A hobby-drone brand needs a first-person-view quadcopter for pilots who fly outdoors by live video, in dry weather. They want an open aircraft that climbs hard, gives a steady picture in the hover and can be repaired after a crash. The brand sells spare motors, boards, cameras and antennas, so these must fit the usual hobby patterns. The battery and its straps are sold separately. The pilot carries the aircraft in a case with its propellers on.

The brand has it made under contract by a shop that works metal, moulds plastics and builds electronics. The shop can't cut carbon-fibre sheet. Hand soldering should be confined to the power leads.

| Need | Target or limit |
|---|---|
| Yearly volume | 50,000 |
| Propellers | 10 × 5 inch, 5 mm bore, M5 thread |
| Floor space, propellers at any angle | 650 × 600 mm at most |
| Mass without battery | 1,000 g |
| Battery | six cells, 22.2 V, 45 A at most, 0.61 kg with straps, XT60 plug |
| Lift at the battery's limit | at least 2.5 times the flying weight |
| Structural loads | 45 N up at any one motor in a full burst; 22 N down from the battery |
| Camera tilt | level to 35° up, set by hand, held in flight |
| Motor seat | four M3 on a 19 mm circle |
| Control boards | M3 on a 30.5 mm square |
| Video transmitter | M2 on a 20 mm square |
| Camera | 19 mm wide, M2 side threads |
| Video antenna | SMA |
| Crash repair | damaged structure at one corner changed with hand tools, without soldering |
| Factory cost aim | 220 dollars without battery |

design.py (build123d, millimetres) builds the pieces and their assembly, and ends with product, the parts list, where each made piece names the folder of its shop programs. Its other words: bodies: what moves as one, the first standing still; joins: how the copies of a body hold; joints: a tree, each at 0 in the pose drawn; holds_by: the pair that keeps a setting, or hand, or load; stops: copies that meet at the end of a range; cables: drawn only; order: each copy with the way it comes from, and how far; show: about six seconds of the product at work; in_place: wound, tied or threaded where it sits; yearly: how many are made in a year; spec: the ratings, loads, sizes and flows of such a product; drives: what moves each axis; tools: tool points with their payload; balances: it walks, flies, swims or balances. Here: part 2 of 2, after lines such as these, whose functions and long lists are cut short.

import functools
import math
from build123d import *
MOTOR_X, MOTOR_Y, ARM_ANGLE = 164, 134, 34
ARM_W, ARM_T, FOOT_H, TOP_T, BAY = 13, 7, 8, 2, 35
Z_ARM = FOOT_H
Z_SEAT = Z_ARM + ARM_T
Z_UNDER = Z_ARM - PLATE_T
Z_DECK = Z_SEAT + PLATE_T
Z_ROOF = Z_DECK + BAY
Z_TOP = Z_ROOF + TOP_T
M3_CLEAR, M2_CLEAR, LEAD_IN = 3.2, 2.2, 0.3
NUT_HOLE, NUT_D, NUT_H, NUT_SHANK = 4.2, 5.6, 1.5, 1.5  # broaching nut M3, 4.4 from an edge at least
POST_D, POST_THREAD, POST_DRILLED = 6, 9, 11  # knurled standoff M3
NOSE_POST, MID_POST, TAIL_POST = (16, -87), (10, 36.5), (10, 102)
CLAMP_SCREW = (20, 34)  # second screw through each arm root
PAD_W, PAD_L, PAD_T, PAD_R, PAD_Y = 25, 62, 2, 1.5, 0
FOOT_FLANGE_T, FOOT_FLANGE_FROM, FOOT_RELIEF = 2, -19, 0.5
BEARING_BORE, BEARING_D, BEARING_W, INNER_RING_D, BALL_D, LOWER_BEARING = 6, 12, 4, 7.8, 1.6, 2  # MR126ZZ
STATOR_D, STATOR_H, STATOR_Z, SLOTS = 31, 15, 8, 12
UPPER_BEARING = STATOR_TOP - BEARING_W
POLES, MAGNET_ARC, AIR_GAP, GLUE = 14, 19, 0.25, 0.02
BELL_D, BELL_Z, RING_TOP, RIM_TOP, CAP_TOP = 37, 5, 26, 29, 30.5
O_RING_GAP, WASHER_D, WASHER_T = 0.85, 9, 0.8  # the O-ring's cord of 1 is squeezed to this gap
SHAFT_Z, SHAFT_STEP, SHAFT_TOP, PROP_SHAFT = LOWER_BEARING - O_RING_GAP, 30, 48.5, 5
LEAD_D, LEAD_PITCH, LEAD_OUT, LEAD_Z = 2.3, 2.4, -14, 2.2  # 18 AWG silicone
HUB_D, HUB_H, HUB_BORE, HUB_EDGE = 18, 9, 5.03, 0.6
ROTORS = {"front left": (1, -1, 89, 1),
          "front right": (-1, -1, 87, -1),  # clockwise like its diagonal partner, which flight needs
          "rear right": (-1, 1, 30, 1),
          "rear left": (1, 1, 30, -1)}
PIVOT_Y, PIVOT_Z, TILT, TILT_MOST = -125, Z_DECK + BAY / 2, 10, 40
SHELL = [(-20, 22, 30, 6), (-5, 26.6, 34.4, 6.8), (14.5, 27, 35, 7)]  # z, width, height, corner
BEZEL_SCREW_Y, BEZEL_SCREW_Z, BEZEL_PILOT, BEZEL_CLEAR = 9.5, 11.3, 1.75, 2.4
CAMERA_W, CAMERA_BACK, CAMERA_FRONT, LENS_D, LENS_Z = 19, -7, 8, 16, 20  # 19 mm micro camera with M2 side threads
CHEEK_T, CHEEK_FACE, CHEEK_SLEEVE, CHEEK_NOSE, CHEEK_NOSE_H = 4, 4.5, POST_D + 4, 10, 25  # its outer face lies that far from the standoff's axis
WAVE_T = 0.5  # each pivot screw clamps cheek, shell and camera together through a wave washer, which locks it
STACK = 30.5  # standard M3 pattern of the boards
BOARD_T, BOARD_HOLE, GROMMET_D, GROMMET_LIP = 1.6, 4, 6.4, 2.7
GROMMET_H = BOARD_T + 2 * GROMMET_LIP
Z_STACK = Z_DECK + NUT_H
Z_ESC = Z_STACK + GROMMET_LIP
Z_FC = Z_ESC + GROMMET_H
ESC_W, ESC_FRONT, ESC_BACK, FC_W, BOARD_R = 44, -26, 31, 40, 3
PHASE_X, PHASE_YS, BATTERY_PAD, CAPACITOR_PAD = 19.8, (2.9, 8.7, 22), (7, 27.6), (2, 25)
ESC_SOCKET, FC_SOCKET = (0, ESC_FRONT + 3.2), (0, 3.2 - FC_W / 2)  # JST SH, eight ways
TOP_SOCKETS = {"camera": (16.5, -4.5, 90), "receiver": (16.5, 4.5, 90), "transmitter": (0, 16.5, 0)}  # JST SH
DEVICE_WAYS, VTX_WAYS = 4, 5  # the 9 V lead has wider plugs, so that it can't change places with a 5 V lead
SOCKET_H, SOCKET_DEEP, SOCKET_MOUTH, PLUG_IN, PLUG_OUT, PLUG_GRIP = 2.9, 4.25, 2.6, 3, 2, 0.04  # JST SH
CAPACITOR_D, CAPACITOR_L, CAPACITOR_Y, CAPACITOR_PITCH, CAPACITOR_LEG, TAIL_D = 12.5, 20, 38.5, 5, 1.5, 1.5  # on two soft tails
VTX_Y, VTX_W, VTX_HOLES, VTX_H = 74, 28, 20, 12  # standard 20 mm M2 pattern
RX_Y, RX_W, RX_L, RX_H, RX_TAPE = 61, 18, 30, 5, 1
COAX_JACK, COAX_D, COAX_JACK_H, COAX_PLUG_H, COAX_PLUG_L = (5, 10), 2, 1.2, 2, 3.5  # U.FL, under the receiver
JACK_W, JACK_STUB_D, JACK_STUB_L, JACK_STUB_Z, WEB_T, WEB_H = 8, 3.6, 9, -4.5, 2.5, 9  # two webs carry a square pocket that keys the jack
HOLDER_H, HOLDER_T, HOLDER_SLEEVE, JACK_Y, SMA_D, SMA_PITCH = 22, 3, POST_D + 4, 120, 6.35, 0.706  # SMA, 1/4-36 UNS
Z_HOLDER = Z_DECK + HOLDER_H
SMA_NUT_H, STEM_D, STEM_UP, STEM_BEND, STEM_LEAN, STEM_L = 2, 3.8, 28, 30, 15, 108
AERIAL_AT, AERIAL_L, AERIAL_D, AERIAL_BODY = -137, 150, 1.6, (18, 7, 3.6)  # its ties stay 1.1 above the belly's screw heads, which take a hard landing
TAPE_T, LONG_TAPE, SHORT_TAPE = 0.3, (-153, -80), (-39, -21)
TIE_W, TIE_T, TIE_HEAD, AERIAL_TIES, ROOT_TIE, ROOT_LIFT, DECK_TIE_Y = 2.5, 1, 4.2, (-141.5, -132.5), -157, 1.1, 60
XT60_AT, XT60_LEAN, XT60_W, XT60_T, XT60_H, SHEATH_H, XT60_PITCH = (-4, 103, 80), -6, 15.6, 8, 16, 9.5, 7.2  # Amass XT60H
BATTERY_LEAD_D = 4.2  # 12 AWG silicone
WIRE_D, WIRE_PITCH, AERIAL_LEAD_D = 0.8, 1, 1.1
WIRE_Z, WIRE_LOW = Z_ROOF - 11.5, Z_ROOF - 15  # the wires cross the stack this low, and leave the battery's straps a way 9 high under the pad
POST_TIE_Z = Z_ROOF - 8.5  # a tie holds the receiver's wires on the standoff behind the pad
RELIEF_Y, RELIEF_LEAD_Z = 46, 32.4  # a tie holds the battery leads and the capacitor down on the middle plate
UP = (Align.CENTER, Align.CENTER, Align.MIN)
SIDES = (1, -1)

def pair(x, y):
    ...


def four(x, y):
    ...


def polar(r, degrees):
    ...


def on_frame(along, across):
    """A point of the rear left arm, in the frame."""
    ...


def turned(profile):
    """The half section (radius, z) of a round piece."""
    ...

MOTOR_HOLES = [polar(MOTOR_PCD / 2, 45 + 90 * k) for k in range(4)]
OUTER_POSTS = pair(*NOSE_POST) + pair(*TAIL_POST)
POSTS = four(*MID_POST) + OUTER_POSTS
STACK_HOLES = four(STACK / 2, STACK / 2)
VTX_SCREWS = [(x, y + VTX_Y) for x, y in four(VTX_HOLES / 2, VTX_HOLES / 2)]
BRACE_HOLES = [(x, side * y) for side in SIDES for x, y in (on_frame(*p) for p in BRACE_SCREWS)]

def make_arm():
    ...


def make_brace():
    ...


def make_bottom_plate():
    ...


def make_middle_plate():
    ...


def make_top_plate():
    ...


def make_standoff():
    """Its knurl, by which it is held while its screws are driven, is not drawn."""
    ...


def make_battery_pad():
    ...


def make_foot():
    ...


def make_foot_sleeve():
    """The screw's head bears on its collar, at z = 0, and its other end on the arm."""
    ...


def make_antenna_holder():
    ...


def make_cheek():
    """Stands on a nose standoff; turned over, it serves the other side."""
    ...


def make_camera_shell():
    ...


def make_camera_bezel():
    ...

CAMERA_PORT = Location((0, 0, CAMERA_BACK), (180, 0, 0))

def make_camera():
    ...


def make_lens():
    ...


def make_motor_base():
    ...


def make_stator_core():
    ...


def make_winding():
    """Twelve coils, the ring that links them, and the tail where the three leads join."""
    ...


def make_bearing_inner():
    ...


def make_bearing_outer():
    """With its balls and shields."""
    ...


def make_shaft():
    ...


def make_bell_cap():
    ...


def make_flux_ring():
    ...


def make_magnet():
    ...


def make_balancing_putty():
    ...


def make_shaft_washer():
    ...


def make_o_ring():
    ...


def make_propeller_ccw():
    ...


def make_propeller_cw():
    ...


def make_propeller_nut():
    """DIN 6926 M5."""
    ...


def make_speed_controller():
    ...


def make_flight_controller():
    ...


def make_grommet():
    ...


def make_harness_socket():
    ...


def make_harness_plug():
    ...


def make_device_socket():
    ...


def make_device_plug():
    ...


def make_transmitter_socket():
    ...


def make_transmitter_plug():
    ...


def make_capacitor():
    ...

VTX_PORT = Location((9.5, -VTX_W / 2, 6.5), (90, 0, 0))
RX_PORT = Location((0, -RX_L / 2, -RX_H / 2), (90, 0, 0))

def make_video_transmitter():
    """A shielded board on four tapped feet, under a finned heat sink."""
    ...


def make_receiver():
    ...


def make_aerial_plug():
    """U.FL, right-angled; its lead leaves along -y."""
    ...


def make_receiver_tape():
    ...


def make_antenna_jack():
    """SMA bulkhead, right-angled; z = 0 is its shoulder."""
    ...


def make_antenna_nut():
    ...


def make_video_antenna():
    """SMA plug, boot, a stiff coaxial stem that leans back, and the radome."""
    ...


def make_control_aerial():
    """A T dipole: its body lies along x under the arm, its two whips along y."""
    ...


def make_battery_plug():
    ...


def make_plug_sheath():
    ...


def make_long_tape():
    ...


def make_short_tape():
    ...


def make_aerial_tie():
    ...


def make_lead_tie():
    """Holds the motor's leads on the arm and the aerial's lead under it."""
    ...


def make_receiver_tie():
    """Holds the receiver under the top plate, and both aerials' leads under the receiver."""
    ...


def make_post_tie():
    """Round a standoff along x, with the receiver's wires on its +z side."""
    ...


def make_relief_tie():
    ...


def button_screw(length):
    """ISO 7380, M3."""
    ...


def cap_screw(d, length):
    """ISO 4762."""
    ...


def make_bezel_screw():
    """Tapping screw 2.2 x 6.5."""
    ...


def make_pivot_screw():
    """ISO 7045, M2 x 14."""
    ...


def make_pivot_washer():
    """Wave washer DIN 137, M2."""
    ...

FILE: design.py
def make_press_nut():
    """Broaching nut: the teeth of its shank, 4.68 across, cut their own grooves in the hole and are not drawn"""
    shank = NUT_HOLE / 2 + 0.04
    with BuildPart() as nut:
        revolve(turned([(0, -NUT_SHANK), (shank - LEAD_IN, -NUT_SHANK), (shank, LEAD_IN - NUT_SHANK), (shank, 0), (NUT_D / 2, 0), (NUT_D / 2, NUT_H), (0, NUT_H)]))
        Hole(1.5)
    return nut.part


def make_stack_nut():
    """ISO 10511, M3."""
    with BuildPart() as nut:
        with BuildSketch():
            RegularPolygon(2.75, 6, major_radius=False)
        extrude(amount=2.4)
        with Locations((0, 0, 2.4)):
            Cone(2.6, 2.2, 1.6, align=UP)
        Hole(1.5)
    return nut.part


# ---- Places
def at(points, z, flipped=False):
    return [Location((x, y, z), (180 * flipped, 0, 0)) for x, y in points]


def lifted(places, z, flipped=False):
    return [place * Location((0, 0, z), (180 * flipped, 0, 0)) for place in places]


SEATS = [Location((sx * MOTOR_X, sy * MOTOR_Y, Z_SEAT), (0, 0, sy * (90 - sx * (90 - ARM_ANGLE)))) for sx, sy, *_ in ROTORS.values()]
ARMS = [seat * (Pos(0, 0, -ARM_T) if sx == sy else Rot(180, 0, 0)) for seat, (sx, sy, *_) in zip(SEATS, ROTORS.values())]
BELLS = [Location((sx * MOTOR_X, sy * MOTOR_Y, Z_SEAT), (0, 0, angle)) for sx, sy, angle, _ in ROTORS.values()]
BEARINGS = [place for seat in SEATS for place in lifted([seat], LOWER_BEARING) + lifted([seat], UPPER_BEARING)]
CAMERA = Location((0, PIVOT_Y, PIVOT_Z), (90 - TILT, 0, 0))
HARNESS = [Location((x, y - SOCKET_MOUTH, z + BOARD_T + SOCKET_H / 2), (90, 0, 0)) for (x, y), z in ((ESC_SOCKET, Z_ESC), (FC_SOCKET, Z_FC))]
DEVICES = [Location((x, y, Z_FC + BOARD_T + SOCKET_DEEP), (0, 0, turn)) for x, y, turn in TOP_SOCKETS.values()]
RECEIVER, TRANSMITTER = Pos(0, RX_Y, Z_ROOF - RX_TAPE), Pos(0, VTX_Y, Z_DECK)
PORTS = [CAMERA * CAMERA_PORT, RECEIVER * RX_PORT, TRANSMITTER * VTX_PORT]
COAX_PLUGS = [RECEIVER * place for place in at(pair(*COAX_JACK), -RX_H)]
CAPACITOR = Location((0, CAPACITOR_Y, Z_DECK + CAPACITOR_D / 2), (-90, 0, 0))
XT60 = Location(XT60_AT, (0, XT60_LEAN, 0)) * Pos(0, 0, SHEATH_H)
SHELL_SIDE = SHELL[-1][1] / 2 - 0.03


def under_rear_arm(along):
    """On both rear arms, with -y toward the nose."""
    return [seat * Pos(along, 0, -ARM_T) * Rot(0, 0, turn) for seat, turn in zip(SEATS[2:], (180, 0))]


def sideways(x, y, z):
    """A screw that goes in toward the middle from the side x."""
    return Location((x, y, z), (0, math.copysign(90, x), 0))


PIVOTS = [CAMERA * sideways(side * (NOSE_POST[0] + CHEEK_FACE), 0, 0) for side in SIDES]


if __name__ == "__main__":
    arm, brace, post, foot, foot_sleeve, cheek = make_arm(), make_brace(), make_standoff(), make_foot(), make_foot_sleeve(), make_cheek()
    base, core, winding, shaft = make_motor_base(), make_stator_core(), make_winding(), make_shaft()
    cap, ring, magnet, inner, outer = make_bell_cap(), make_flux_ring(), make_magnet(), make_bearing_inner(), make_bearing_outer()
    washer, o_ring, prop_nut, press_nut, stack_nut = make_shaft_washer(), make_o_ring(), make_propeller_nut(), make_press_nut(), make_stack_nut()
    grommet, aerial, long_tape, short_tape = make_grommet(), make_control_aerial(), make_long_tape(), make_short_tape()
    aerial_tie, lead_tie, bezel_screw, pivot_washer = make_aerial_tie(), make_lead_tie(), make_bezel_screw(), make_pivot_washer()
    socket_8, plug_8, socket_4, plug_4 = make_harness_socket(), make_harness_plug(), make_device_socket(), make_device_plug()
    m3 = {length: button_screw(length) for length in (5, 8, 10, 12, 25)}
    m3_cap = {length: cap_screw(3, length) for length in (16, 20)}
    transmitter_screw, pivot_screw = cap_screw(2, 6), make_pivot_screw()
    putty, aerial_plug, plug_5 = make_balancing_putty(), make_aerial_plug(), make_transmitter_plug()
    brace_holes = BRACE_HOLES + [(-x, -y) for x, y in BRACE_HOLES]
    assembly = Compound(children=[
        Location((0, 0, Z_SEAT)) * make_middle_plate(),  # Middle plate-1
        Location((0, 0, Z_ARM), (180, 0, 0)) * make_bottom_plate(),  # Bottom plate-1
        Location((0, 0, Z_ROOF)) * make_top_plate(),  # Top plate-1
        *[place * arm for place in ARMS],  # Arm
        *[Location((0, 0, Z_ARM), (180, 0, turn)) * brace for turn in (0, 180)],  # Brace
        *[place * post for place in at(POSTS, Z_DECK)],  # Standoff
        *[place * press_nut for place in at(STACK_HOLES + four(*CLAMP_SCREW), Z_DECK) + at(brace_holes, Z_UNDER, True)],  # Press nut
        *[place * m3_cap[20] for place in at(four(*MID_POST), Z_UNDER, True)],  # Root screw
        *[place * m3_cap[16] for place in at(four(*CLAMP_SCREW), Z_UNDER, True)],  # Clamp screw
        *[place * m3[8] for place in at(POSTS, Z_TOP) + at(OUTER_POSTS, Z_SEAT, True)],  # Plate screw
        *[place * m3[12] for place in at(brace_holes, Z_SEAT)],  # Brace screw
        *[place * m3[25] for place in at(STACK_HOLES, Z_SEAT, True)],  # Stack screw
        Location((0, PAD_Y, Z_TOP)) * make_battery_pad(),  # Battery pad-1
        *[place * foot for place in lifted(SEATS, -Z_SEAT)],  # Foot
        *[seat * place * foot_sleeve for seat in SEATS for place in at(MOTOR_HOLES[1:3], -ARM_T - FOOT_FLANGE_T, True)],  # Foot sleeve
        *[seat * place * m3[10] for seat in SEATS for place in at(MOTOR_HOLES[::3], -ARM_T, True)],  # Motor screw
        *[seat * place * m3[12] for seat in SEATS for place in at(MOTOR_HOLES[1:3], -ARM_T - FOOT_FLANGE_T, True)],  # Foot screw
        *[seat * base for seat in SEATS],  # Motor base
        *[seat * core for seat in SEATS],  # Stator core
        *[seat * winding for seat in SEATS],  # Winding
        *[place * outer for place in BEARINGS],  # Bearing outer ring
        *[place * inner for place in BEARINGS],  # Bearing inner ring
        *[bell * shaft for bell in BELLS],  # Shaft
        *[bell * cap for bell in BELLS],  # Bell cap
        *[bell * ring for bell in BELLS],  # Flux ring
        *[bell * Rot(0, 0, 360 * k / POLES - MAGNET_ARC / 2) * magnet for bell in BELLS for k in range(POLES)],  # Magnet
        *[bell * putty for bell in BELLS],  # Balancing putty
        *[place * o_ring for place in lifted(BELLS, SHAFT_Z + O_RING_GAP / 2)],  # O-ring
        *[place * washer for place in lifted(BELLS, SHAFT_Z - WASHER_T)],  # Shaft washer
        *[place * m3[5] for place in lifted(BELLS, SHAFT_Z - WASHER_T, True)],  # Shaft screw
        *[place * make_propeller_ccw() for place in lifted(BELLS[0::2], CAP_TOP)],  # Propeller CCW
        *[place * make_propeller_cw() for place in lifted(BELLS[1::2], CAP_TOP)],  # Propeller CW
        *[place * prop_nut for place in lifted(BELLS, CAP_TOP + HUB_H)],  # Propeller nut
        *[Location((x, y, PIVOT_Z), (0, 180 * (x < 0), 0)) * cheek for x, y in pair(*NOSE_POST)],  # Cheek
        CAMERA * make_camera_shell(),  # Camera shell-1
        CAMERA * make_camera_bezel(),  # Camera bezel-1
        CAMERA * make_camera(),  # Camera-1
        CAMERA * Pos(0, 0, LENS_Z) * make_lens(),  # Lens-1
        *[CAMERA * sideways(x, y, BEZEL_SCREW_Z) * bezel_screw for x, y in four(SHELL_SIDE, BEZEL_SCREW_Y)],  # Bezel screw
        *[place * pivot_washer for place in PIVOTS],  # Pivot washer
        *[place * pivot_screw for place in lifted(PIVOTS, WAVE_T)],  # Pivot screw
        Location((0, 0, Z_ESC)) * make_speed_controller(),  # Speed controller-1
        Location((0, 0, Z_FC)) * make_flight_controller(),  # Flight controller-1
        *[place * grommet for place in at(STACK_HOLES, Z_STACK) + at(STACK_HOLES, Z_STACK + GROMMET_H)],  # Grommet
        *[place * stack_nut for place in at(STACK_HOLES, Z_STACK + 2 * GROMMET_H)],  # Stack nut
        *[place * socket_8 for place in HARNESS],  # Harness socket
        *[place * plug_8 for place in HARNESS],  # Harness plug
        *[place * socket_4 for place in DEVICES[:2]],  # Device socket
        *[place * plug_4 for place in DEVICES[:2] + PORTS[:2]],  # Device plug
        DEVICES[2] * make_transmitter_socket(),  # Transmitter socket-1
        *[place * plug_5 for place in (DEVICES[2], PORTS[2])],  # Transmitter plug
        CAPACITOR * make_capacitor(),  # Capacitor-1
        TRANSMITTER * make_video_transmitter(),  # Video transmitter-1
        *[place * transmitter_screw for place in at(VTX_SCREWS, Z_SEAT, True)],  # Transmitter screw
        Location((0, RX_Y, Z_ROOF)) * make_receiver_tape(),  # Receiver tape-1
        RECEIVER * make_receiver(),  # Receiver-1
        *[place * aerial_plug for place in COAX_PLUGS],  # Aerial plug
        Location((0, DECK_TIE_Y, Z_ROOF), (0, 0, -90)) * make_receiver_tie(),  # Receiver tie-1
        Location((0, TAIL_POST[1], Z_DECK)) * make_antenna_holder(),  # Antenna holder-1
        Location((0, JACK_Y, Z_HOLDER - HOLDER_T)) * make_antenna_jack(),  # Antenna jack-1
        Location((0, JACK_Y, Z_HOLDER)) * make_antenna_nut(),  # Antenna nut-1
        Location((0, JACK_Y, Z_HOLDER + SMA_NUT_H + 0.5)) * make_video_antenna(),  # Video antenna-1
        *[place * long_tape for place in lifted(SEATS, -ARM_T)],  # Long tape
        *[place * short_tape for place in lifted(SEATS, -ARM_T)],  # Short tape
        *[place * aerial for place in lifted(under_rear_arm(AERIAL_AT), -TAPE_T)],  # Control aerial
        *[place * aerial_tie for along in AERIAL_TIES for place in under_rear_arm(along)],  # Aerial tie
        *[place * lead_tie for place in under_rear_arm(ROOT_TIE)],  # Lead tie
        Location((0, RELIEF_Y, Z_DECK), (0, 0, -90)) * make_relief_tie(),  # Relief tie-1
        Location(Plane((*MID_POST, POST_TIE_Z), x_dir=(0, 0, -1), z_dir=(-1, 0, 0))) * make_post_tie(),  # Post tie-1
        XT60 * make_battery_plug(),  # Battery plug-1
        XT60 * make_plug_sheath(),  # Plug sheath-1
    ])


def copies(piece, *numbers):
    return [f"{piece}-{k}" for k in numbers]


def run(piece, first, last):
    return copies(piece, *range(first, last + 1))


def put(names, way=(0, 0, 1), travel=40):
    return {"put": names, "from": list(way), "travel": travel}


def cable(d, finish, corners, start="frame"):
    """A cable along these corners, each rounded as widely as its legs allow; the body at its start carries its first bend."""
    points = [Vector(c) for c in corners]
    legs = [b - a for a, b in zip(points, points[1:])]
    room = [leg.length * (0.9 if k in (0, len(legs) - 1) else 0.48) for k, leg in enumerate(legs)]
    through = [(points[0], legs[0])]
    for k, point in enumerate(points[1:-1]):
        reach = min(room[k], room[k + 1], 6 * d)
        through += [(point - legs[k].normalized() * reach, legs[k]), (point + legs[k + 1].normalized() * reach, legs[k + 1])]
    through.append((points[-1], legs[-1]))
    return {"d": d, "finish": finish, "through": [[start if k < 3 else "frame", list(p), list(way.normalized())] for k, (p, way) in enumerate(through)]}


def motor_lead(sx, sy, k):
    """From the winding along the top of the arm, over the plate's ear, to its pad; k is -1, 0 or 1."""
    low, high = Z_SEAT + LEAD_D / 2 + 0.05, Z_ESC + BOARD_T + LEAD_D / 2
    pad, lane = PHASE_YS[k + 1], PHASE_X - k * LEAD_PITCH
    level = high + 0.1 + LEAD_PITCH * (k == 0)  # the middle lead passes over the nearest pad
    turn = (lane - on_frame(0, k * LEAD_PITCH)[0]) / math.cos(math.radians(ARM_ANGLE))
    along = [(LEAD_OUT, Z_SEAT + LEAD_Z), (SHORT_TAPE[1] + 0.5, low), (ROOT_TIE - 1, low), (turn, high - 0.7)]
    onward = [(lane, ESC_BACK - 1, level)] + [(lane, pad + 7 + 4 * k, level)] * (k < 1)
    corners = [*[(*on_frame(x, k * LEAD_PITCH), z) for x, z in along], *onward, (PHASE_X, pad, high)]
    return cable(LEAD_D, "black rubber", [(sx * x, sy * y, z) for x, y, z in corners])


def battery_lead(side, finish):
    x, y = BATTERY_PAD
    end = (XT60 * Pos(side * XT60_PITCH / 2 * 0.8, 0, -SHEATH_H)).position
    half = side * (BATTERY_LEAD_D / 2 + 0.1)
    top = Z_ESC + BOARD_T + BATTERY_LEAD_D / 2
    return cable(BATTERY_LEAD_D, finish, [(side * x, y, top), (half * 2.2, ESC_BACK + 3, RELIEF_LEAD_Z), (half, RELIEF_Y - 3, RELIEF_LEAD_Z), (half, RELIEF_Y + 5, RELIEF_LEAD_Z), (half, 64, 38), (half, TAIL_POST[1] - 1, 37), (half, TAIL_POST[1] - 1, 66), end])


def capacitor_tail(side, finish):
    """Stranded wire with a bow in it, so that the board floats free of the tied can."""
    x, y = CAPACITOR_PAD
    leg, top = (CAPACITOR * Pos(side * CAPACITOR_PITCH / 2, 0, -CAPACITOR_LEG)).position, Z_ESC + BOARD_T + TAIL_D / 2
    return cable(TAIL_D, finish, [(side * x, y, top), (side * x, (y + leg.Y) / 2, top + 2.5), leg])


def device_wires(k, ways, finishes, corners, start="frame"):
    """Wires side by side, pin to pin from pin 1 on, from the plug in a device to its plug on the flight controller."""
    x, y, z = (DEVICES[k] * Pos(0, 0, PLUG_OUT)).position
    way = Vector(1, 0).rotate(Axis.Z, DEVICES[k].orientation.Z)
    corners = [(PORTS[k] * Pos(0, 0, PLUG_OUT)).position, *corners]
    wires = []
    for n, finish in enumerate(finishes):
        shift = WIRE_PITCH * (n - (ways - 1) / 2)
        ends = [Vector(x, y, WIRE_Z + shift * abs(way.Y)) + way * shift, Vector(x, y, z) + way * shift]
        lane = [Vector(c) + Vector(shift, 0, 0) for c in corners]
        lane[-1] += Vector(0, 0, shift * abs(way.Y))  # toward a plug that is turned, the wires lie one above another
        wires.append(cable(WIRE_D, finish, lane + ends, start))
    return wires


def receiver_wire(n, finish):
    """Down the standoff behind the battery pad, through its tie, and low past the stack nut to the flight controller."""
    shift, r = WIRE_PITCH * (n - 1.5), (POST_D + WIRE_D) / 2
    start, end = (PORTS[1] * Pos(shift, 0, PLUG_OUT)).position, (DEVICES[1] * Pos(shift, 0, PLUG_OUT)).position
    x, y, _ = Vector(MID_POST) + Vector(polar(r, 180 - math.degrees(shift / r)))
    down = [start, (start.X, y, start.Z), (x, y, start.Z), (x, y, WIRE_LOW - shift)]
    onward = [(MID_POST[0] - POST_D - 0.5, ESC_BACK - 5, WIRE_LOW - shift), (STACK / 2 - 5, STACK / 2 - 1, WIRE_Z - shift), (end.X, end.Y, WIRE_Z - shift), end]
    return cable(WIRE_D, finish, down + onward)


def harness_wire(n):
    a, b = ((place * Pos(n - 3.5, 0, PLUG_OUT)).position for place in HARNESS)
    finish = {0: "red rubber", 1: "black rubber"}.get(n, "white rubber")
    return cable(WIRE_D, finish, [a, (a.X, a.Y - 5, a.Z), (a.X, a.Y - 5, b.Z), b])


def aerial_lead(side):
    """Under the arm through the lead tie, up behind the arm's root, and through the receiver's tie to its plug.
    Between the ties it is 66 long; it would need over 100 to reach a propeller."""
    end = (COAX_PLUGS[0] * Pos(0, -COAX_PLUG_L, -COAX_JACK_H)).position
    z, back = Z_ARM - TAPE_T - AERIAL_BODY[2] / 2, AERIAL_AT - AERIAL_BODY[0] / 2
    low, high, turn, across = Z_ARM - AERIAL_LEAD_D / 2, Z_ROOF - RX_TAPE - RX_H - AERIAL_LEAD_D / 2, ROOT_TIE - 6, DECK_TIE_Y - 6
    under = [(back, 0, z), (back - 4, 0, z), (ROOT_TIE + TIE_W, 0, low), (turn, 0, low), (turn, ARM_W - 1, low)]
    corners = [*[(*on_frame(x, y), z) for x, y, z in under], (RX_W / 2 + 5, across, high), (end.X, across, high), (end.X, DECK_TIE_Y + 2 * TIE_W, high), tuple(end)]
    return cable(AERIAL_LEAD_D, "black rubber", [(side * x, y, z) for x, y, z in corners])


def rotor_copies(n):
    return ([f"{piece}-{n}" for piece in ("Shaft", "Bell cap", "Flux ring", "O-ring", "Shaft washer", "Shaft screw", "Propeller nut", "Balancing putty")]
            + run("Bearing inner ring", 2 * n - 1, 2 * n) + run("Magnet", POLES * (n - 1) + 1, POLES * n) + [f"Propeller {'CCW' if n % 2 else 'CW'}-{(n + 1) // 2}"])


def motor_joins(n):
    bearings = (2 * n - 1, 2 * n)
    return [[f"Stator core-{n}", f"Motor base-{n}", "glue"], [f"Bell cap-{n}", f"Shaft-{n}", "press"], [f"Flux ring-{n}", f"Bell cap-{n}", "glue"],
            *[[f"Bearing outer ring-{k}", f"Motor base-{n}", "press"] for k in bearings],
            [f"Balancing putty-{n}", f"Flux ring-{n}", "glue"],
            *[[magnet, f"Flux ring-{n}", "glue"] for magnet in run("Magnet", POLES * (n - 1) + 1, POLES * n)],
            [f"Long tape-{n}", f"Arm-{n}", "glue"], [f"Short tape-{n}", f"Arm-{n}", "glue"]]


def motor_steps(n):
    bearing = lambda k: [f"Bearing outer ring-{k}", f"Bearing inner ring-{k}"]
    bell = [put([f"Bell cap-{n}"]), put([f"Shaft-{n}"], BELOW, 60), put([f"Flux ring-{n}"], BELOW), put(run("Magnet", POLES * (n - 1) + 1, POLES * n), BELOW),
            put([f"Balancing putty-{n}"], BELOW)]
    motor = [put([f"Motor base-{n}"]), put(bearing(2 * n - 1), BELOW), put(bearing(2 * n)), put([f"Stator core-{n}", f"Winding-{n}"]),
             {"group": f"bell {n}", "steps": bell}, put([f"@bell {n}"]),
             put([f"O-ring-{n}"], BELOW), put([f"Shaft washer-{n}"], BELOW), put([f"Shaft screw-{n}"], BELOW)]
    return [{"group": f"motor {n}", "steps": motor}, put([f"@motor {n}"]), put(run("Motor screw", 2 * n - 1, 2 * n), BELOW)]


def foot_steps(n):
    pressed = [put([f"Foot-{n}"]), put(run("Foot sleeve", 2 * n - 1, 2 * n), BELOW)]
    return [{"group": f"foot {n}", "steps": pressed}, put([f"@foot {n}"], BELOW), put(run("Foot screw", 2 * n - 1, 2 * n), BELOW)]


def made(folder, material, finish, **more):
    return {"folder": folder, "material": material, "finish": finish, **more}


def bought(name, finish, grams, **more):
    return {"bought": name, "finish": finish, "grams": grams, **more}


def thread(male, d, pitch, start, end):
    return {"male": male, "d": d, "pitch": pitch, "from": list(start), "to": list(end)}


BELOW = (0, 0, -1)
SIGHT = list((CAMERA * Pos(0, 0, 1)).position - CAMERA.position)
FRAME, BLACK, ANODISED, STEEL = "#2b2c2e anodised aluminium", "#1e1f21 plastic", "#1e1f21 anodised aluminium", "stainless steel"
STATOR = "wound stator 3115, 12 slots, 900 rpm/V, 25 V 85 A peak"
BEARING = "ball bearing MR126ZZ 6x12x4"
CAMERA_UNIT = "analogue low-light FPV camera 19 mm, 5 V 0.2 A"
PLUG_UNIT = "battery plug XT60H male, 60 A"
PLUG_ASIDE = {"aside": dict.fromkeys(("Battery plug-1", "Plug sheath-1"), [0, 30, 0])}  # bent back on its leads
FOUR_WIRES = ["#e8452a rubber", "black rubber", "white rubber", "yellow rubber"]
TIE = dict(material="PA6", flexible=True)
MOTORS = range(1, len(ROTORS) + 1)
TOP_SPEED = 14500 * 6  # degrees a second

product = {
    "name": "Ten-inch FPV quadcopter",
    "yearly": 50000,
    "balances": True,
    "pieces": {
        "Middle plate": made("middle_plate", "aluminium 6061-T6", FRAME),
        "Bottom plate": made("bottom_plate", "aluminium 6061-T6", FRAME),
        "Top plate": made("top_plate", "aluminium 6061-T6", FRAME),
        "Arm": made("arm", "aluminium 7075-T6", FRAME),
        "Brace": made("brace", "aluminium 6061-T6", FRAME),
        "Battery pad": made("battery_pad", "rubber EPDM", "black rubber"),
        "Foot": made("foot", "TPU", BLACK),
        "Antenna holder": made("antenna_holder", "TPU", BLACK),
        "Cheek": made("cheek", "PA6-GF30", BLACK),
        "Camera shell": made("camera_shell", "ASA", BLACK),
        "Camera bezel": made("camera_bezel", "ASA", BLACK),
        "Motor base": made("motor_base", "aluminium 7075-T6", ANODISED),
        "Bell cap": made("bell_cap", "aluminium 7075-T6", ANODISED),
        "Flux ring": made("flux_ring", "mild steel S235", "#2b2c2e paint"),
        "Shaft": made("shaft", "stainless steel 420", STEEL),
        "Propeller CCW": made("propeller_ccw", "PA6-GF30", "#2b2c2e plastic"),
        "Propeller CW": made("propeller_cw", "PA6-GF30", "#2b2c2e plastic"),
        "Speed controller": made("speed_controller", "FR4", BLACK),
        "Flight controller": made("flight_controller", "FR4", BLACK),
        "Stator core": bought(STATOR, "dark grey paint", 38, material="electrical steel M270-35A"),
        "Winding": bought(STATOR, "copper", 26, material="copper"),
        "Magnet": bought("arc magnet N52H 15 x 5.4 x 1.2", "nickel", 0.75),
        "Balancing putty": bought("epoxy balancing putty", "#2f5fb0 plastic", 0.03, material="resin"),
        "Bearing outer ring": bought(BEARING, "steel", 1.2, material="bearing steel 100Cr6"),
        "Bearing inner ring": bought(BEARING, "steel", 0.5, material="bearing steel 100Cr6"),
        "O-ring": {"bought": "ORING 6x1"},
        "Shaft washer": bought("washer DIN 9021 M3", "brass", 0.4, material="brass C260"),
        "Shaft screw": {"bought": "ISO7380 M3x5"},
        "Propeller nut": bought("flanged locking nut DIN 6926 M5", "blackened steel", 1.9, threads=[thread(False, 5, 0.8, (0, 0, 0), (0, 0, 7.1))]),
        "Press nut": bought("broaching nut M3, knurled shank (KF2-M3)", "zinc steel", 0.3, threads=[thread(False, 3, 0.5, (0, 0, NUT_H), (0, 0, -NUT_SHANK))]),
        "Standoff": bought("knurled round standoff M3, 6 x 35, tapped at both ends", ANODISED, 2.3, material="aluminium 6061-T6",
                           threads=[thread(False, 3, 0.5, (0, 0, end), (0, 0, abs(end - POST_THREAD))) for end in (0, BAY)]),
        "Plate screw": {"bought": "ISO7380 M3x8", "finish": STEEL},
        "Motor screw": {"bought": "ISO7380 M3x10", "finish": STEEL},
        "Foot screw": {"bought": "ISO7380 M3x12", "finish": STEEL},
        "Foot sleeve": bought("flanged spacer sleeve 3.2 x 6 x 2, collar 7.5 x 0.5", STEEL, 0.38, material="stainless steel 304"),
        "Brace screw": {"bought": "ISO7380 M3x12", "finish": STEEL},
        "Clamp screw": {"bought": "ISO4762 M3x16", "finish": STEEL},
        "Root screw": {"bought": "ISO4762 M3x20", "finish": STEEL},

        "Stack screw": {"bought": "ISO7380 M3x25", "finish": STEEL},
        "Stack nut": {"bought": "ISO10511 M3"},
        "Pivot screw": {"bought": "ISO7045 M2x14", "finish": "blackened steel"},
        "Pivot washer": {"bought": "DIN137 M2", "finish": "blackened steel"},
        "Transmitter screw": {"bought": "ISO4762 M2x6", "finish": STEEL},
        "Bezel screw": {"bought": "TAPPING 2.2x6.5", "finish": STEEL},
        "Camera": bought(CAMERA_UNIT, BLACK, 9, threads=[thread(False, 2, 0.4, (side * CAMERA_W / 2, 0, 0), (side * (CAMERA_W / 2 - 4), 0, 0)) for side in SIDES]),
        "Lens": bought(CAMERA_UNIT, "#0c0e14 paint", 1, material="glass"),
        "Grommet": bought("board grommet M3, 4 mm hole", "#d8452a rubber", 0.2, material="silicone"),
        "Harness socket": bought("socket JST SM08B-SRSS-TB", "white plastic", 0.2),
        "Harness plug": bought("plug JST SHR-08V-S", "white plastic", 0.1),
        "Device socket": bought("socket JST BM04B-SRSS-TB", "white plastic", 0.1),
        "Device plug": bought("plug JST SHR-04V-S", "white plastic", 0.1),
        "Transmitter socket": bought("socket JST BM05B-SRSS-TB", "white plastic", 0.1),
        "Transmitter plug": bought("plug JST SHR-05V-S", "white plastic", 0.1),
        "Capacitor": bought("low-ESR electrolytic capacitor 1000 uF 35 V, on silicone tails", BLACK, 4),
        "Video transmitter": bought("analogue video transmitter 5.8 GHz with heat sink, 9 V 0.5 A", "aluminium", 14,
                                    threads=[thread(False, 2, 0.4, (x, y - VTX_Y, 0), (x, y - VTX_Y, 5)) for x, y in VTX_SCREWS]),
        "Receiver": bought("sleeved hobby radio receiver with two aerial ports, 5 V 0.1 A", "#d9d4c7 plastic", 4),
        "Receiver tape": bought("double-sided foam tape 1 mm", "grey foam", 0.1, material="foam"),
        "Antenna jack": bought("SMA bulkhead jack, right-angled, on a pigtail", "brass", 4,
                               threads=[thread(True, SMA_D, SMA_PITCH, (0, 0, 0), (0, 0, HOLDER_T + SMA_NUT_H + 5))]),
        "Antenna nut": bought("SMA nut 1/4-36", "brass", 0.4, threads=[thread(False, SMA_D, SMA_PITCH, (0, 0, 0), (0, 0, SMA_NUT_H))]),
        "Video antenna": bought("video antenna 5.8 GHz, 160 mm, SMA", BLACK, 14, threads=[thread(False, SMA_D, SMA_PITCH, (0, 0, 0), (0, 0, 4.5))]),
        "Control aerial": bought("T dipole aerial, 150 mm", BLACK, 3.5),
        "Aerial plug": bought("coaxial plug U.FL", "brass", 0.05),
        "Long tape": bought("cloth harness tape", BLACK, 1, material="fabric", flexible=True),
        "Short tape": bought("cloth harness tape, narrow", BLACK, 0.3, material="fabric", flexible=True),
        "Aerial tie": bought("cable tie 2.5 x 100", BLACK, 0.2, **TIE),
        "Lead tie": bought("cable tie 2.5 x 80", BLACK, 0.2, **TIE),
        "Receiver tie": bought("cable tie 2.5 x 120", BLACK, 0.3, **TIE),
        "Post tie": bought("cable tie 2.5 x 80", BLACK, 0.1, **TIE),
        "Relief tie": bought("cable tie 2.5 x 150", BLACK, 0.3, **TIE),
        "Battery plug": bought(PLUG_UNIT, "#f5c518 plastic", 3.5),
        "Plug sheath": bought(PLUG_UNIT, "dark grey plastic", 0.8),
    },
    "bodies": {
        "frame": ["Middle plate-1"],
        **{f"{name} rotor": rotor_copies(n) for n, name in zip(MOTORS, ROTORS)},
        "camera": ["Camera shell-1", "Camera bezel-1", "Camera-1", "Lens-1", *run("Bezel screw", 1, 4), *run("Pivot screw", 1, 2), *run("Pivot washer", 1, 2), "Device plug-3"],
    },
    # Machine screws without a locking nut or washer are set with thread lock, for which there is no join
    "joins": [
        *[join for n in MOTORS for join in motor_joins(n)],
        *[[nut, "Middle plate-1", "press"] for nut in run("Press nut", 1, 8)],
        *[[f"Press nut-{k}", f"Brace-{(k - 5) // 4}", "press"] for k in range(9, 17)],
        ["Battery pad-1", "Top plate-1", "glue"], ["Receiver tape-1", "Top plate-1", "glue"], ["Receiver-1", "Receiver tape-1", "glue"],
        ["Receiver tie-1", "Top plate-1", "tie"], ["Post tie-1", "Standoff-4", "tie"], ["Relief tie-1", "Middle plate-1", "tie"], ["Relief tie-1", "Capacitor-1", "tie"],
        *[["Antenna holder-1", post, "press"] for post in run("Standoff", 7, 8)],
        *[[f"Cheek-{k}", f"Standoff-{k + 4}", "press"] for k in (1, 2)],
        *[[f"Foot sleeve-{k}", f"Foot-{(k + 1) // 2}", "press"] for k in range(1, 9)],
        ["Harness socket-1", "Speed controller-1", "solder"],
        *[[part, "Flight controller-1", "solder"] for part in ["Harness socket-2", *run("Device socket", 1, 2), "Transmitter socket-1"]],
        *[[f"Harness plug-{k}", f"Harness socket-{k}", "press"] for k in (1, 2)],
        *[[f"Device plug-{k}", f"Device socket-{k}", "press"] for k in (1, 2)],
        *[[f"Device plug-{k}", unit, "press"] for k, unit in enumerate(("Camera-1", "Receiver-1"), 3)],
        *[[f"Transmitter plug-{k}", part, "press"] for k, part in enumerate(("Transmitter socket-1", "Video transmitter-1"), 1)],
        *[[plug, "Receiver-1", "press"] for plug in run("Aerial plug", 1, 2)],
        *[[f"Aerial tie-{k}", part, "tie"] for k in (1, 2, 3, 4) for part in (f"Control aerial-{2 - k % 2}", f"Long tape-{4 - k % 2}")],
        *[[f"Lead tie-{k}", f"Arm-{k + 2}", "tie"] for k in (1, 2)],
    ],
    "joints": [
        *[{"name": name, "type": "hinge", "on": "frame", "moves": f"{name} rotor", "at": [sx * MOTOR_X, sy * MOTOR_Y, Z_SEAT + STATOR_Z + STATOR_H / 2], "axis": [0, 0, hand]}
          for name, (sx, sy, _, hand) in ROTORS.items()],
        {"name": "camera tilt", "type": "hinge", "on": "frame", "moves": "camera", "at": [0, PIVOT_Y, PIVOT_Z], "axis": [-1, 0, 0],
         "range": [-TILT, TILT_MOST - TILT], "holds_by": ["Cheek-1", "Camera shell-1"]},
    ],
    "stops": [{"joint": "camera tilt", "at": end, "between": ["Camera shell-1", "Cheek-1"]} for end in (-TILT, TILT_MOST - TILT)],
    # 900 rpm/V gives 0.0106 N m an ampere: 0.35 N m at 33 A, 0.9 N m at 85 A for a moment.
    # These are each motor's own figures; the pack sets what all four give at once: 8,400 rpm and 5.5 kg of lift on 45 A, against 1.76 kg in flight.
    # By blade elements a propeller gives 13.4 N for 0.2 N m there, and 40 N for 0.6 N m at 14,500 rpm; at 45 N its blades carry about 65 MPa.
    # The locking nut, at 2 N m, clamps each propeller to its bell with four times the peak torque.
    "drives": [{"joint": name, "by": [f"Stator core-{n}", f"Flux ring-{n}"], "rated": 0.35, "peak": 0.9, "speed": TOP_SPEED, "brake": False} for n, name in zip(MOTORS, ROTORS)],
    "tools": [{"on": "Battery pad-1", "at": [0, PAD_Y, Z_TOP + PAD_T], "payload_kg": 0.61}],  # the flight battery, which comes with its straps
    # Battery rail: six cells, 22.2 V (25.2 full), 60 A lasting, by the XT60 plug (red to its square end) and two 12 AWG leads to the speed controller.
    # The capacitor on its two tails and two suppressors lie across it. It has no fuse or switch, as on all such aircraft; the throttle is limited to the pack's 45 A.
    # Motors: one bridge each on the speed controller (40 V, 100 A transistors), three 18 AWG leads each; rotor position from the idle phase, braking by the bridge.
    # Each bridge has its own shunt, which cuts it at 100 A; the four shunts together give the pack's current.
    # Harness, eight wires: battery behind a 1 A fuse, ground, four motor signals, current and telemetry, to the flight controller.
    # 9 V 0.5 A from the flight controller: video transmitter (supply, ground, video, control; the fifth way is empty), whose pigtail leads to the antenna jack.
    # 5 V 0.6 A: camera (supply, ground, video) and receiver (supply, ground, two serial wires), which has a coaxial lead to each aerial.
    # 3.3 V 0.3 A, from the 5 V or from USB: processor, inertial sensor, barometer, log memory and the on-screen display, through which the video passes.
    # Stop: the radio's switch or loss of signal shuts all four bridges; pulling the plug isolates the aircraft.
    # Commutation, flight control, throttle limit and stop are firmware, which is loaded at the test and is no piece
    "cables": [
        *[motor_lead(sx, sy, k) for sx, sy, *_ in ROTORS.values() for k in (-1, 0, 1)],
        battery_lead(1, "#e8452a rubber"), battery_lead(-1, "black rubber"),
        capacitor_tail(1, "#e8452a rubber"), capacitor_tail(-1, "black rubber"),
        *[harness_wire(n) for n in range(8)],
        *device_wires(0, DEVICE_WAYS, ["#e8452a rubber", "black rubber", "yellow rubber"],
                      [(CAMERA * Pos(0, 0, SHELL[0][0] - 4)).position, (0, -84, 46), (0, -66, 26), (0, -44, WIRE_Z), (2, -20, WIRE_Z)], "camera"),
        *[receiver_wire(n, finish) for n, finish in enumerate(FOUR_WIRES)],
        *device_wires(2, VTX_WAYS, FOUR_WIRES, [(9.5, 52, Z_DECK + 6.5), (9.5, 52, WIRE_LOW), (0, 38, WIRE_LOW)]),
        *[aerial_lead(side) for side in SIDES],
        cable(1.8, "black rubber", [(0, VTX_Y + VTX_W / 2, Z_DECK + 6), (0, 96, Z_DECK + 6), (0, 104, Z_HOLDER - HOLDER_T + JACK_STUB_Z), (0, JACK_Y - JACK_STUB_L, Z_HOLDER - HOLDER_T + JACK_STUB_Z)]),
    ],
    "order": [
        # The four root screws stand on their heads as pilots, in plain holes of the bottom plate, the arms and the middle plate; the arms' flat roots clock each other
        put(["Bottom plate-1"]), put(run("Root screw", 1, 4), BELOW), *[put([arm]) for arm in run("Arm", 1, 4)],
        {"group": "floor", "steps": [put(["Middle plate-1"]), put(run("Press nut", 1, 8)), put(run("Stack screw", 1, 4), BELOW)]}, put(["@floor"]),
        # Four standoffs are spun onto the pilots, and the frame can be lifted: the clamp screws are driven from below into their nuts, all eight are set, and each end standoff is screwed on
        put(run("Standoff", 1, 4)), put(run("Clamp screw", 1, 4), BELOW),
        *[step for k in range(5, 9) for step in (put([f"Standoff-{k}"]), put([f"Plate screw-{k + 4}"], BELOW))],
        *[step for k in (1, 2) for step in ({"group": f"brace {k}", "steps": [put([f"Brace-{k}"]), put(run("Press nut", 4 * k + 5, 4 * k + 8), BELOW)]}, put([f"@brace {k}"], BELOW))],
        put(run("Brace screw", 1, 8)),
        *[step for n in MOTORS for step in motor_steps(n)],
        {"put": run("Long tape", 1, 4) + run("Short tape", 1, 4), "in_place": "wound"},
        *[step for n in MOTORS for step in foot_steps(n)],
        {"group": "lower board", "steps": [put(["Speed controller-1"]), put(["Harness socket-1"]), put(run("Grommet", 1, 4))]}, put(["@lower board"]),
        put(["Capacitor-1"]), put(["Battery plug-1", "Plug sheath-1"]), {"put": ["Relief tie-1"], "in_place": "tied"},
        {"group": "upper board", "steps": [put(["Flight controller-1"]), put(["Harness socket-2", *run("Device socket", 1, 2), "Transmitter socket-1"]), put(run("Grommet", 5, 8))]}, put(["@upper board"]),
        put(run("Stack nut", 1, 4)), put(run("Harness plug", 1, 2), (0, -1, 0), 8),
        {"group": "transmitter", "steps": [put(["Video transmitter-1"]), put(["Transmitter plug-2"], (0, -1, 0), 8)]}, put(["@transmitter"]),
        put(run("Transmitter screw", 1, 4), BELOW), put(["Transmitter plug-1"]),
        {"group": "tail", "steps": [put(["Antenna holder-1"]), put(["Antenna jack-1"], BELOW), put(["Antenna nut-1"])]}, put(["@tail"]),
        {"group": "nose", "steps": [put(["Camera shell-1"]), {"group": "eye", "steps": [put(["Camera-1", "Lens-1"]), put(["Device plug-3"], [-v for v in SIGHT], 8)]},
                                    put(["@eye"], SIGHT), put(["Camera bezel-1"], SIGHT),
                                    put(copies("Bezel screw", 1, 4), (1, 0, 0)), put(copies("Bezel screw", 2, 3), (-1, 0, 0)),
                                    *[put([f"{piece}-{k}"], (side, 0, 0)) for k, side in enumerate(SIDES, 1) for piece in ("Cheek", "Pivot washer", "Pivot screw")]]},
        put(["@nose"]), put(["Device plug-1"]),
        # The receiver takes its leads on the bench, and their far ends are fitted once the top plate is down, so none needs a loop
        {"group": "deck", "steps": [put(["Top plate-1"]), put(["Battery pad-1"]), put(["Receiver tape-1"], BELOW), put(["Receiver-1"], BELOW),
                                    put(["Device plug-4"], (0, -1, 0), 8), put(run("Aerial plug", 1, 2), BELOW, 8), {"put": ["Receiver tie-1"], "in_place": "tied"}]},
        put(["@deck"]) | PLUG_ASIDE, put(run("Plate screw", 1, 8)) | PLUG_ASIDE, put(["Device plug-2"], travel=8),
        put(run("Control aerial", 1, 2), BELOW), {"put": [*run("Aerial tie", 1, 4), *run("Lead tie", 1, 2), "Post tie-1"], "in_place": "tied"}, put(["Video antenna-1"]),
        put(run("Propeller CCW", 1, 2) + run("Propeller CW", 1, 2)), put(run("Propeller nut", 1, 4)),
    ],
    "show": [
        {"move": {"camera tilt": -TILT}, "seconds": 0.5},
        {"move": {"camera tilt": TILT_MOST - TILT}, "seconds": 1},
        {"move": {name: 360 for name in ROTORS}, "seconds": 1.5},
        {"move": {name: 2880 for name in ROTORS}, "seconds": 3, "steady": True},
    ],
    "spec": {"grams": 1000, "volts": 22.2,
             # one motor's full thrust, and the battery at the climb that the pack allows
             "loads": [{"on": "Motor base-1", "newtons": 45, "way": [0, 0, 1]}, {"on": "Battery pad-1", "newtons": 22, "way": [0, 0, -1]}],
             "mates": [["Motor base-1", "PCD 19"], ["Shaft-1", "M5"], ["Flight controller-1", "holes 30.5"]]},
}
